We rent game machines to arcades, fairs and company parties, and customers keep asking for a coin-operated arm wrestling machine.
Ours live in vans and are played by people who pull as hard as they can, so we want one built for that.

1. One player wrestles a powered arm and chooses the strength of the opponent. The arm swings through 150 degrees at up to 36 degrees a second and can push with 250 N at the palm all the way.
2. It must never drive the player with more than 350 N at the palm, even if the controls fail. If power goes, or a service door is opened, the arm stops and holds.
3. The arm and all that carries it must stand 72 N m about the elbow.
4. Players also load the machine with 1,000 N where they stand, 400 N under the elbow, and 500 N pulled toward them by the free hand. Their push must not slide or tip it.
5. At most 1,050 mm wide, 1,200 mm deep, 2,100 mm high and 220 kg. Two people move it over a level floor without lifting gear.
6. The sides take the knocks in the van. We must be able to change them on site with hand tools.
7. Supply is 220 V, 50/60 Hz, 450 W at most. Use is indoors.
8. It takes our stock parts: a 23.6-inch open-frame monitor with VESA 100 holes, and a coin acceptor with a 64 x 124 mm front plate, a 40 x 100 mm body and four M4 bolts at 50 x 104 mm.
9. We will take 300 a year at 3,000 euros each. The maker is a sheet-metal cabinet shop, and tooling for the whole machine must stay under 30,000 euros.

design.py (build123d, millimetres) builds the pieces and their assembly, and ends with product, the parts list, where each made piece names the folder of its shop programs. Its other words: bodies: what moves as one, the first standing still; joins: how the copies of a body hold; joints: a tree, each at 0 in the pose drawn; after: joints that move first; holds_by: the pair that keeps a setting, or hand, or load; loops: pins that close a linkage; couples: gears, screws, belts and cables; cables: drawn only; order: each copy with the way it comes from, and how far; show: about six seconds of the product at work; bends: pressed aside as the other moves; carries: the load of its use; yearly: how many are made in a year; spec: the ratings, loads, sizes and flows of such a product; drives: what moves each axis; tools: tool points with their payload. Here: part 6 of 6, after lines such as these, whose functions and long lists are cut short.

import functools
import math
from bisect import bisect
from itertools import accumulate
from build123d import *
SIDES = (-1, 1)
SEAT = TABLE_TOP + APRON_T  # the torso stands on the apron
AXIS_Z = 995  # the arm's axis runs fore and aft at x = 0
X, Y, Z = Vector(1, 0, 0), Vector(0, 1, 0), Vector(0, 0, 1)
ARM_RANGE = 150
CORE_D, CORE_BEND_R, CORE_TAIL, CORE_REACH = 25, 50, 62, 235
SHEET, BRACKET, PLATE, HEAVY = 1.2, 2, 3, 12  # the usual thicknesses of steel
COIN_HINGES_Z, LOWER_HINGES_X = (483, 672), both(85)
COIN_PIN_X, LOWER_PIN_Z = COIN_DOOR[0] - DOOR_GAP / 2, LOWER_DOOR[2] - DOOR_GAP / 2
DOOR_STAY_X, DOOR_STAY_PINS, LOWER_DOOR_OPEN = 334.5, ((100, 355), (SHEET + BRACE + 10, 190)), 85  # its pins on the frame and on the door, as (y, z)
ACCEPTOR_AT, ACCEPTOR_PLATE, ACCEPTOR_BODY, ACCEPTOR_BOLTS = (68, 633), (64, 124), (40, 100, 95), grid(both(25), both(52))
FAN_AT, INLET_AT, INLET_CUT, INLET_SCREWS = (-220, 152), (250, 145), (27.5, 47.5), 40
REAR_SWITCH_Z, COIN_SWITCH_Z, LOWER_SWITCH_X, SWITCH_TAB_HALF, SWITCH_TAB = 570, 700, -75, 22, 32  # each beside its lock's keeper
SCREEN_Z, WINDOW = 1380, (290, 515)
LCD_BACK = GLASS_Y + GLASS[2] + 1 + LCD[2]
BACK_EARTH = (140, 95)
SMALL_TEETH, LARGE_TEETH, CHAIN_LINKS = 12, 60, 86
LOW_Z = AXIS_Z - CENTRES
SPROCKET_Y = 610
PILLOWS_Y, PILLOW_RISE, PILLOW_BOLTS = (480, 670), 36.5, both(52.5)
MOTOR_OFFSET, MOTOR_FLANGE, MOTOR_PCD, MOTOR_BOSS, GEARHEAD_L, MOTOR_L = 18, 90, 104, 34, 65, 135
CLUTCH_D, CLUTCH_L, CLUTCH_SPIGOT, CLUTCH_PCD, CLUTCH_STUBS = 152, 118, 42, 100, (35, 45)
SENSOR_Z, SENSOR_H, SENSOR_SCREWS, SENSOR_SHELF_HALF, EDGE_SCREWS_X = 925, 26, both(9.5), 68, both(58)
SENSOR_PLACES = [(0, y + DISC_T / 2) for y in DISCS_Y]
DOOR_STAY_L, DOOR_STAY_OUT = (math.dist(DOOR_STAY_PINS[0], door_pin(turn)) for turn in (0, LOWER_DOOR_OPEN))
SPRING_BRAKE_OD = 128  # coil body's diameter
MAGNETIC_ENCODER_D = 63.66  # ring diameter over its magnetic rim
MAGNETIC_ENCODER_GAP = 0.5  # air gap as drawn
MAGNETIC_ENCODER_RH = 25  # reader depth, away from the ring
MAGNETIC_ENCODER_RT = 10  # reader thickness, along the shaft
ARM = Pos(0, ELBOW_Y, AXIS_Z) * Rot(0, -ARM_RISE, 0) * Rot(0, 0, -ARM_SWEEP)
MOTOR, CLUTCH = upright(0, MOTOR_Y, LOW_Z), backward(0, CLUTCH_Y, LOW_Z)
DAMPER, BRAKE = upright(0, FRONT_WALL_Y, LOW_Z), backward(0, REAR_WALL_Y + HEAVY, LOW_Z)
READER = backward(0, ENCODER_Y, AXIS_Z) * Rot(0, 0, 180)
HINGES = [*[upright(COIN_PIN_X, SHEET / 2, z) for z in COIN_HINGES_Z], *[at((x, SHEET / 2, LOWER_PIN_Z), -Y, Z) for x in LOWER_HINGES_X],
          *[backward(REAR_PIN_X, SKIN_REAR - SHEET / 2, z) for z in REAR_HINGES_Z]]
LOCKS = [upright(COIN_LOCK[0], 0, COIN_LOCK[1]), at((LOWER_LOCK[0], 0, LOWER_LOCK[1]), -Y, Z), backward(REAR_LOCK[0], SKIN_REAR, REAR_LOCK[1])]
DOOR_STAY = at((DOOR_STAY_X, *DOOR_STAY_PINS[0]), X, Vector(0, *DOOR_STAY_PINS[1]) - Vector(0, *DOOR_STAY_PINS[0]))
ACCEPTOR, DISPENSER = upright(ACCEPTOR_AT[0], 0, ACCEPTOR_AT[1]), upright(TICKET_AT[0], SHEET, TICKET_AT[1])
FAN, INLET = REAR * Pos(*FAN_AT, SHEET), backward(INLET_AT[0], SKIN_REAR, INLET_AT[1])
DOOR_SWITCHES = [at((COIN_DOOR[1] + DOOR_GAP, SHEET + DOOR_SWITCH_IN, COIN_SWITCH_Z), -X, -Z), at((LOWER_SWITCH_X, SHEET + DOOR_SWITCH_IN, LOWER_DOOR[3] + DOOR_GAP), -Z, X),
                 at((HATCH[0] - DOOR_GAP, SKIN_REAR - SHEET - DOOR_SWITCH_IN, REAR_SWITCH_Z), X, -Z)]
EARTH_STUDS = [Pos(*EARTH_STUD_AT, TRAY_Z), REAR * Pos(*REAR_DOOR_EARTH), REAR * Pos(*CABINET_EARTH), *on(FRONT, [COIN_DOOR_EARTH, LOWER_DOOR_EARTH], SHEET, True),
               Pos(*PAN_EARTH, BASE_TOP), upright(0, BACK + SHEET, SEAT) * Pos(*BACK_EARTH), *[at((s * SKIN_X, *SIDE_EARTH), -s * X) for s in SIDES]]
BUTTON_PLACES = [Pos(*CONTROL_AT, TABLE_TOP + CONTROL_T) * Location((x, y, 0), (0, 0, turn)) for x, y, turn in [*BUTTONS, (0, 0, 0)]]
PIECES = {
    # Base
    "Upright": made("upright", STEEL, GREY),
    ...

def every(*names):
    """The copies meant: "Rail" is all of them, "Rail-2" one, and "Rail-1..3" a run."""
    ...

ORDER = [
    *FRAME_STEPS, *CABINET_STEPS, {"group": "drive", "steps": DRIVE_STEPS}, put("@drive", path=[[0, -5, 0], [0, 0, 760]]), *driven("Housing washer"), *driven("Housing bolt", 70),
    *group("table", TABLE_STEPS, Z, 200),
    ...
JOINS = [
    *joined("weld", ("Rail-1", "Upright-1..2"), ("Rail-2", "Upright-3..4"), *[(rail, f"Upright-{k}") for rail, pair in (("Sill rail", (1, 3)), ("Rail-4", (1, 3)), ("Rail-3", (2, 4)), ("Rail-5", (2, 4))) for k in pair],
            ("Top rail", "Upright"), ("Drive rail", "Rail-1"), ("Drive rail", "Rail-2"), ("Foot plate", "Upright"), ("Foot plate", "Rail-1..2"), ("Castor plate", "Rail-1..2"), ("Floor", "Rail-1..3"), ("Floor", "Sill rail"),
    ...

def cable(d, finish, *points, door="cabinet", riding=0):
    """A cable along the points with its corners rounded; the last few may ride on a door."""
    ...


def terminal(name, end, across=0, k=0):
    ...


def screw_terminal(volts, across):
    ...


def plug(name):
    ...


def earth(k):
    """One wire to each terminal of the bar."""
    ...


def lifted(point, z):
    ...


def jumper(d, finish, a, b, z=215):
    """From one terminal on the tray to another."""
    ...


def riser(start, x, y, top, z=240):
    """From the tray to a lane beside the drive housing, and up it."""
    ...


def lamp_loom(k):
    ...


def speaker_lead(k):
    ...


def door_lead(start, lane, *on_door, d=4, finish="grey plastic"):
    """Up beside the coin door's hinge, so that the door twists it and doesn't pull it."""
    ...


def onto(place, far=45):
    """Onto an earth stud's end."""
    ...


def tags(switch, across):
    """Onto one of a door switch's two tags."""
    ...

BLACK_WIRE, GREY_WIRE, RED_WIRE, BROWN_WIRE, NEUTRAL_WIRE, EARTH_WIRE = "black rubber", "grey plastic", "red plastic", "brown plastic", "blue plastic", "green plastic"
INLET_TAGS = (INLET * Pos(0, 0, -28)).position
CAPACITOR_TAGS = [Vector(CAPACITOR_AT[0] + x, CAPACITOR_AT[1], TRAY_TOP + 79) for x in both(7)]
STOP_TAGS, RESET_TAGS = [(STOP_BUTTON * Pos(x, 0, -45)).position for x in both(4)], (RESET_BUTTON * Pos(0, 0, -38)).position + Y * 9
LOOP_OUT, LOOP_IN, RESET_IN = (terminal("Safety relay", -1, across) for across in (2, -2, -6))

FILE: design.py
ACCEPTOR_PLUG, DISPENSER_PLUG = (ACCEPTOR * Pos(0, 30, -ACCEPTOR_BODY[2])).position, (DISPENSER * Pos(0, 15, -58)).position
MOTOR_BOX = (MOTOR * Pos(0, -MOTOR_OFFSET - 72, GEARHEAD_L + 50)).position
CLUTCH_LEADS, BRAKE_LEADS = (CLUTCH * Pos(0, -CLUTCH_D / 2, -CLUTCH_L / 2)).position, (BRAKE * Pos(0, 3 - SPRING_BRAKE_OD / 2, 35)).position
READER_LEAD = (READER * Pos(MAGNETIC_ENCODER_D / 2 + MAGNETIC_ENCODER_GAP + MAGNETIC_ENCODER_RH + 4, 0, MAGNETIC_ENCODER_RT / 2)).position
FAN_LEADS, SCREEN_PLUGS = (FAN * Pos(56, 35, 25)).position, Vector(0, LCD_BACK - 11, SCREEN_Z - 150)
BUTTON_TAGS = [(p * Pos(0, 0, -55)).position for p in BUTTON_PLACES]

# Mains, 220 V 2.1 A: inlet with switch and fuse, leakage breaker, filter; from there to both supplies and, through a contact of the safety relay, the two motor relays (win, loss),
#   a surge resistor after each and the run capacitor, to the gear motor (1.1 A), whose neutral returns to the filter. Should both relays conduct, the capacitor's 500 V drive 53 A at most.
# Earth: from the inlet to the earth bar, and from there one wire each to cabinet, tray, supplies, motor, the three doors, both side panels, the table and the back panel.
# 24 V 4.5 A, drive supply to the IO board: clutch (MOSFET Q1 under PWM, its current measured, and held at 0.96 A by the limiter in its lead) and brake (1.25 A, Q2), both behind the safety relay's second contact;
#   motor relays, twelve lamp boards and two grille rings (0.8 A) by MOSFETs Q4 to Q7. Gates lock the motor relays against each other, and the win and loss switches cut their own way's relay.
# Stop circuit, 24 V: stop button and the switches of all three doors in series on the safety relay's input. It drops motor and clutch, the brake falls in, and the controller reads +24V_SAFE and ends the bout.
#   Only the reset button brings the relay back. Its supply runs through Q3, which a monostable opens 0.1 s after the controller's last heartbeat.
# 12 V 1 A, converter on the IO board: controller, coin acceptor, ticket dispenser, counter. 5 V 0.1 A from the controller: encoder, three optical switches, four buttons.
# 12 V 12.5 A, logic supply: game computer 2.1 A (USB to the IO board), screen 2.4 A (HDMI), amplifier 2 A (two speakers), fan 0.25 A.
# Cables side by side are tied together, and to the rings on the drive housing. Where one cable is drawn between two parts it holds all their cores
CABLES = [
    cable(7, BLACK_WIRE, INLET_TAGS + Z * 8, (INLET_AT[0], 420, INLET_TAGS.Z + 8), (285, 360, 215), lifted(terminal("Leakage breaker", 1), 215), terminal("Leakage breaker", 1)),
    cable(3, EARTH_WIRE, INLET_TAGS - Z * 12, INLET_TAGS + Vector(0, -60, -12), (190, 420, 160), lifted(earth(13), 160), earth(13)),
    cable(3, EARTH_WIRE, *onto(EARTH_STUDS[2], 300)[::-1], lifted(earth(12), 150), earth(12)),
    cable(3, EARTH_WIRE, earth(11), lifted(earth(11), 146), *onto(EARTH_STUDS[0])),
    *[jumper(3, EARTH_WIRE, earth(k), screw_terminal(volts, 18), 160) for k, volts in ((10, 24), (0, 12))],
    jumper(6, BROWN_WIRE, terminal("Leakage breaker", -1), terminal("Mains filter", 1), 235),
    *[jumper(6, BROWN_WIRE, terminal("Mains filter", -1, across), screw_terminal(volts, 32), 195) for volts, across in ((24, 12), (12, 0))],
    jumper(6, BROWN_WIRE, terminal("Mains filter", -1, -12), terminal("Safety relay", 1, 6), 245),
    *[jumper(4, BROWN_WIRE, terminal("Safety relay", -1, 6), terminal("Motor relay", 1, -10, k), 245) for k in (0, 1)],
    *[jumper(3, BROWN_WIRE, terminal("Motor relay", 1, 10, k), terminal("Surge resistor", 1, 0, k), 155) for k in (0, 1)],
    *[jumper(3, BROWN_WIRE, terminal("Surge resistor", -1, 0, k), CAPACITOR_TAGS[k]) for k in (0, 1)],
    *[cable(4, finish, start, lifted(start, z), lifted(MOTOR_BOX + X * x, z), MOTOR_BOX + X * x)
      for finish, start, x, z in ((BROWN_WIRE, CAPACITOR_TAGS[0], -12, 535), (BLACK_WIRE, CAPACITOR_TAGS[1], -4, 545), (NEUTRAL_WIRE, terminal("Mains filter", -1, 18), 4, 555))],
    cable(3, EARTH_WIRE, earth(1), lifted(earth(1), 570), lifted(MOTOR_BOX + X * 12, 570), MOTOR_BOX + X * 12),
    jumper(5, RED_WIRE, screw_terminal(24, -25), plug("supply"), 175), jumper(5, RED_WIRE, plug("contact"), terminal("Safety relay", 1, 2), 255),
    *[jumper(4, GREY_WIRE, plug(f"relay {k}"), terminal("Motor relay", -1, 0, k), 200) for k in (0, 1)], jumper(4, GREY_WIRE, plug("counter"), terminal("Coin counter", -1), 150),
    jumper(4, RED_WIRE, plug("stop"), terminal("Safety relay", 1, -2), 265),
    cable(4, RED_WIRE, LOOP_OUT, lifted(LOOP_OUT, 275), (-300, STOP_TAGS[0].Y, 330), (-300, STOP_TAGS[0].Y, STOP_TAGS[0].Z), STOP_TAGS[0]),
    cable(4, RED_WIRE, STOP_TAGS[1], STOP_TAGS[1] + X * 60, (-250, 110, 835), (147.5, 110, 835), (147.5, 110, 750), *tags(DOOR_SWITCHES[0], -5)),
    cable(4, RED_WIRE, *tags(DOOR_SWITCHES[0], 5)[::-1], (200, 100, 640), (200, 100, 345), (-40, 110, 345), *tags(DOOR_SWITCHES[1], 5)),
    cable(4, RED_WIRE, *tags(DOOR_SWITCHES[1], -5)[::-1], (-80, 130, 290), (-200, 375, 290), (-280, 660, 290), (-280, 660, REAR_SWITCH_Z - 5), *tags(DOOR_SWITCHES[2], 5)),
    cable(4, RED_WIRE, *tags(DOOR_SWITCHES[2], -5)[::-1], (-290, 650, REAR_SWITCH_Z + 5), (-290, 650, 300), (-180, 375, 300), lifted(LOOP_IN, 300), LOOP_IN),
    cable(4, GREY_WIRE, RESET_IN, lifted(RESET_IN, 285), (-270, 90, 330), (-270, 90, RESET_TAGS.Z), RESET_TAGS + Y * 50, RESET_TAGS),
    jumper(5, GREY_WIRE, plug("clutch"), terminal("Clutch limiter", -1), 200),
    cable(5, GREY_WIRE, terminal("Clutch limiter", 1), lifted(terminal("Clutch limiter", 1), 200), (0, 370, 200), (0, 370, 520), lifted(CLUTCH_LEADS, 560), CLUTCH_LEADS),
    cable(4, GREY_WIRE, plug("brake"), lifted(plug("brake"), 200), (-170, 732, 200), (0, 732, 200), (0, 732, 540), lifted(BRAKE_LEADS, 580), BRAKE_LEADS),
    cable(4.5, BLACK_WIRE, *riser(plug("encoder"), 118, READER_LEAD.Y, AXIS_Z, 225), READER_LEAD),
    *[cable(4, BLACK_WIRE, *riser(plug(f"switch {k}"), 104, 684 + 8 * k, 875), (104, y, SENSOR_Z + 13), (3.5, y, SENSOR_Z + 13)) for k, (_, y) in enumerate(SENSOR_PLACES)],
    *[cable(4, GREY_WIRE, plug(f"button {k}"), lifted(plug(f"button {k}"), 280), (-250 + 5 * k, 75, 350), (-250 + 5 * k, 75, 820), lifted(lugs, 820), lugs) for k, lugs in enumerate(BUTTON_TAGS)],
    door_lead(plug("acceptor"), 0, (-132, 40, 725), (ACCEPTOR_AT[0], 40, 725), lifted(ACCEPTOR_PLUG + Y * 45, 725), ACCEPTOR_PLUG + Y * 45, ACCEPTOR_PLUG),
    door_lead(plug("dispenser"), 6, (-126, 45, 660), DISPENSER_PLUG + Vector(-45, 45, 0), DISPENSER_PLUG + Y * 45, DISPENSER_PLUG),
    door_lead(earth(2), 12, *onto(EARTH_STUDS[3]), d=3, finish=EARTH_WIRE),
    cable(3, EARTH_WIRE, earth(3), lifted(earth(3), 250), (-290, 120, 250), (-290, 60, 220), *onto(EARTH_STUDS[4]), door="lower door", riding=2),
    cable(3, EARTH_WIRE, earth(9), lifted(earth(9), 180), (280, 690, 180), (280, 700, 560), (275, 735, 560), (270, 745, 340), *onto(EARTH_STUDS[1]), door="rear door", riding=3),
    cable(3, EARTH_WIRE, earth(4), lifted(earth(4), 310), (-205, 85, 360), (-205, 85, 835), *onto(EARTH_STUDS[5], 35)),
    cable(3, EARTH_WIRE, *riser(earth(8), 112, 656, SEAT + BACK_EARTH[1]), *onto(EARTH_STUDS[6], 50)),

    *[cable(3, EARTH_WIRE, earth(5 + k), lifted(earth(5 + k), 230), (s * 170, 375, 230), *onto(EARTH_STUDS[7 + k], 80)) for k, s in enumerate(SIDES)],
    jumper(4, RED_WIRE, screw_terminal(12, -35), terminal("Game computer", 1, 40), 185), jumper(4, RED_WIRE, screw_terminal(12, -25), terminal("Amplifier", -1, 15), 165),
    jumper(4, BLACK_WIRE, terminal("Game computer", 1, -30), terminal("Amplifier", -1, -15), 175), jumper(4, BLACK_WIRE, terminal("Game computer", -1, 30), plug("usb"), 180),
    cable(4, RED_WIRE, screw_terminal(12, -15), lifted(screw_terminal(12, -15), 187), (-185, 385, 187), FAN_LEADS - Y * 60, FAN_LEADS),
    *[cable(d, finish, *riser(start, s * 120, 665, 1185, 270), lifted(SCREEN_PLUGS + X * 40 * s, 1185), SCREEN_PLUGS + X * 40 * s)
      for d, finish, start, s in ((6, BLACK_WIRE, terminal("Game computer", 1), -1), (4, RED_WIRE, screw_terminal(12, -5), 1))],
    speaker_lead(0), speaker_lead(1), *lamp_loom(0), *lamp_loom(1)]

product = {
    "name": "Arm wrestling arcade machine",
    "yearly": 300,
    "pieces": PIECES,
    "bodies": {
        "cabinet": every("Floor"),
        "arm": every("Forearm", "Hand", "Arm core", "Palm plate", "Arm hub", "Arm screw", "Arm bolt", "Arm shaft", "Arm key", "Hub key", "Sprocket hub", "Hub screw", "Stop lug", "Large sprocket", "Hub bolt", "Hub nut",
                     "Encoder ring", "Encoder screw", "Shaft circlip", "Win disc", "Detection disc", "Loss disc", "Disc spacer", "Disc washer", "Disc nut", "Pillow block inner ring", "Pillow block grub screw"),
        "pinion": every("Pinion shaft", "Motor shaft", "Jaw coupling", "Coupling screw", "Clutch input", "Clutch output", "Coupling key", "Pinion key", "Brake key", "Damper rotor", "Small sprocket",
                        "Sprocket screw", "Brake rotor", "Flange bearing inner ring", "Flange bearing grub screw"),
        "coin door": every("Coin door", "Door leaf-1..2", "Lock barrel-1", "Lock nut-1", "Coin acceptor", "Acceptor bolt", "Acceptor nut", "Ticket dispenser", "Dispenser stud", "Dispenser nut", "Ticket plate",
                           "Earth stud-4", "Earth washer-4", "Earth nut-4"),
        "lower door": every("Lower door", "Door brace", "Lower door stile", "Door lug", "Pivot screw-2", "Door leaf-3..4", "Lock barrel-2", "Lock nut-2", "Earth stud-5", "Earth washer-5", "Earth nut-5"),
        "stay sleeve": every("Door stay sleeve"),
        "stay rod": every("Door stay rod"),
        "rear door": every("Rear door", "Rear door stile", "Door leaf-5..6", "Lock barrel-3", "Lock nut-3", "Earth stud-2", "Earth washer-2", "Earth nut-2"),
        "rear lock": every("Lock plug-3", "Lock cam-3", "Cam washer-3", "Cam screw-3"),
        "coin lock": every("Lock plug-1", "Lock cam-1", "Cam washer-1", "Cam screw-1"),
        "lower lock": every("Lock plug-2", "Lock cam-2", "Cam washer-2", "Cam screw-2")},
    "joins": JOINS,
    "joints": [
        {"name": "arm", "type": "hinge", "on": "cabinet", "moves": "arm", "at": [0, PILLOWS_Y[0], AXIS_Z], "axis": [0, -1, 0], "range": [0, ARM_RANGE]},
        {"name": "pinion", "type": "hinge", "on": "cabinet", "moves": "pinion", "at": [0, SPROCKET_Y, LOW_Z], "axis": [0, -1, 0]},
        {"name": "coin door", "type": "hinge", "on": "cabinet", "moves": "coin door", "at": [COIN_PIN_X, SHEET / 2, COIN_HINGES_Z[0]], "axis": [0, 0, -1], "range": [0, 128], "after": {"coin lock": 90}, "holds_by": "hand"},
        {"name": "lower door", "type": "hinge", "on": "cabinet", "moves": "lower door", "at": [0, SHEET / 2, LOWER_PIN_Z], "axis": [1, 0, 0], "range": [0, LOWER_DOOR_OPEN], "after": {"lower lock": 90},
         "holds_by": ["Door stay rod-1", "Door stay sleeve-1"]},
        {"name": "stay swing", "type": "hinge", "on": "cabinet", "moves": "stay sleeve", "at": list(DOOR_STAY.position), "axis": [1, 0, 0]},
        {"name": "stay slide", "type": "slide", "on": "stay sleeve", "moves": "stay rod", "at": list(DOOR_STAY.position), "axis": list(Plane(DOOR_STAY).x_dir), "range": [0, DOOR_STAY_OUT - DOOR_STAY_L], "after": {"lower lock": 90},
         "holds_by": ["Door stay rod-1", "Door stay sleeve-1"]},
        {"name": "rear door", "type": "hinge", "on": "cabinet", "moves": "rear door", "at": list(HINGES[-1].position), "axis": [0, 0, -1], "range": [0, 120], "after": {"rear lock": 90}, "holds_by": "hand"},
        {"name": "rear lock", "type": "hinge", "on": "rear door", "moves": "rear lock", "at": list(LOCKS[2].position), "axis": [0, -1, 0], "range": [0, 90], "holds_by": ["Lock plug-3", "Lock barrel-3"]},
        {"name": "coin lock", "type": "hinge", "on": "coin door", "moves": "coin lock", "at": list(LOCKS[0].position), "axis": [0, 1, 0], "range": [0, 90], "holds_by": ["Lock plug-1", "Lock barrel-1"]},
        {"name": "lower lock", "type": "hinge", "on": "lower door", "moves": "lower lock", "at": list(LOCKS[1].position), "axis": [0, 1, 0], "range": [0, 90], "holds_by": ["Lock plug-2", "Lock barrel-2"]}],
    "loops": [{"between": ["stay rod", "lower door"], "at": [DOOR_STAY_X, *DOOR_STAY_PINS[1]], "axis": [1, 0, 0]}],
    "couples": [{"follows": "pinion", "drive": "arm", "ratio": LARGE_TEETH / SMALL_TEETH, "between": ["Small sprocket-1", "Large sprocket-1"], "belt": "Chain-1"}],
    "bends": [[f"Door switch lever-{k}", f"{door} door-1"] for k, door in enumerate(("Coin", "Lower", "Rear"), 1)],
    "drives": [{"joint": "arm", "by": ["Gear motor-1", "Motor shaft-1"], "rated": 50, "peak": 57, "speed": 36, "brake": True}],  # the clutch's 12 N m through 5:1 at 96 %, less the damper at full speed; the controller holds 36 of the motor's nominal 45 degrees a second
    "tools": [{"on": "Hand-1", "at": [round(v) for v in (ARM * Pos(CORE_REACH, 0, 0)).position], "payload_kg": 25}],
    "cables": CABLES,
    "order": ORDER,
    "show": [{"light": True, "seconds": 0.5}, {"move": {"arm": ARM_RANGE / 2}, "seconds": 1.5}, {"move": {"arm": 50}, "seconds": 0.8}, {"move": {"arm": ARM_RANGE}, "seconds": 1.6},
             {"move": {"arm": ARM_RANGE / 2}, "seconds": 1.2}, {"move": {"arm": 0}, "seconds": 1.6}],
    "carries": [{"on": ["Step mat-1"], "newtons": 1000}, {"on": ["Elbow pad-1"], "newtons": 400}],
    "spec": {"grams": 183000, "volts": 220, "watts": 450, "mates": [["Screen bracket-1", "VESA 100"]],
             "loads": [{"joint": "arm", "newton_metres": 72}, {"on": "Grip post-1", "newtons": 500, "way": [0, -1, 0]}]}}
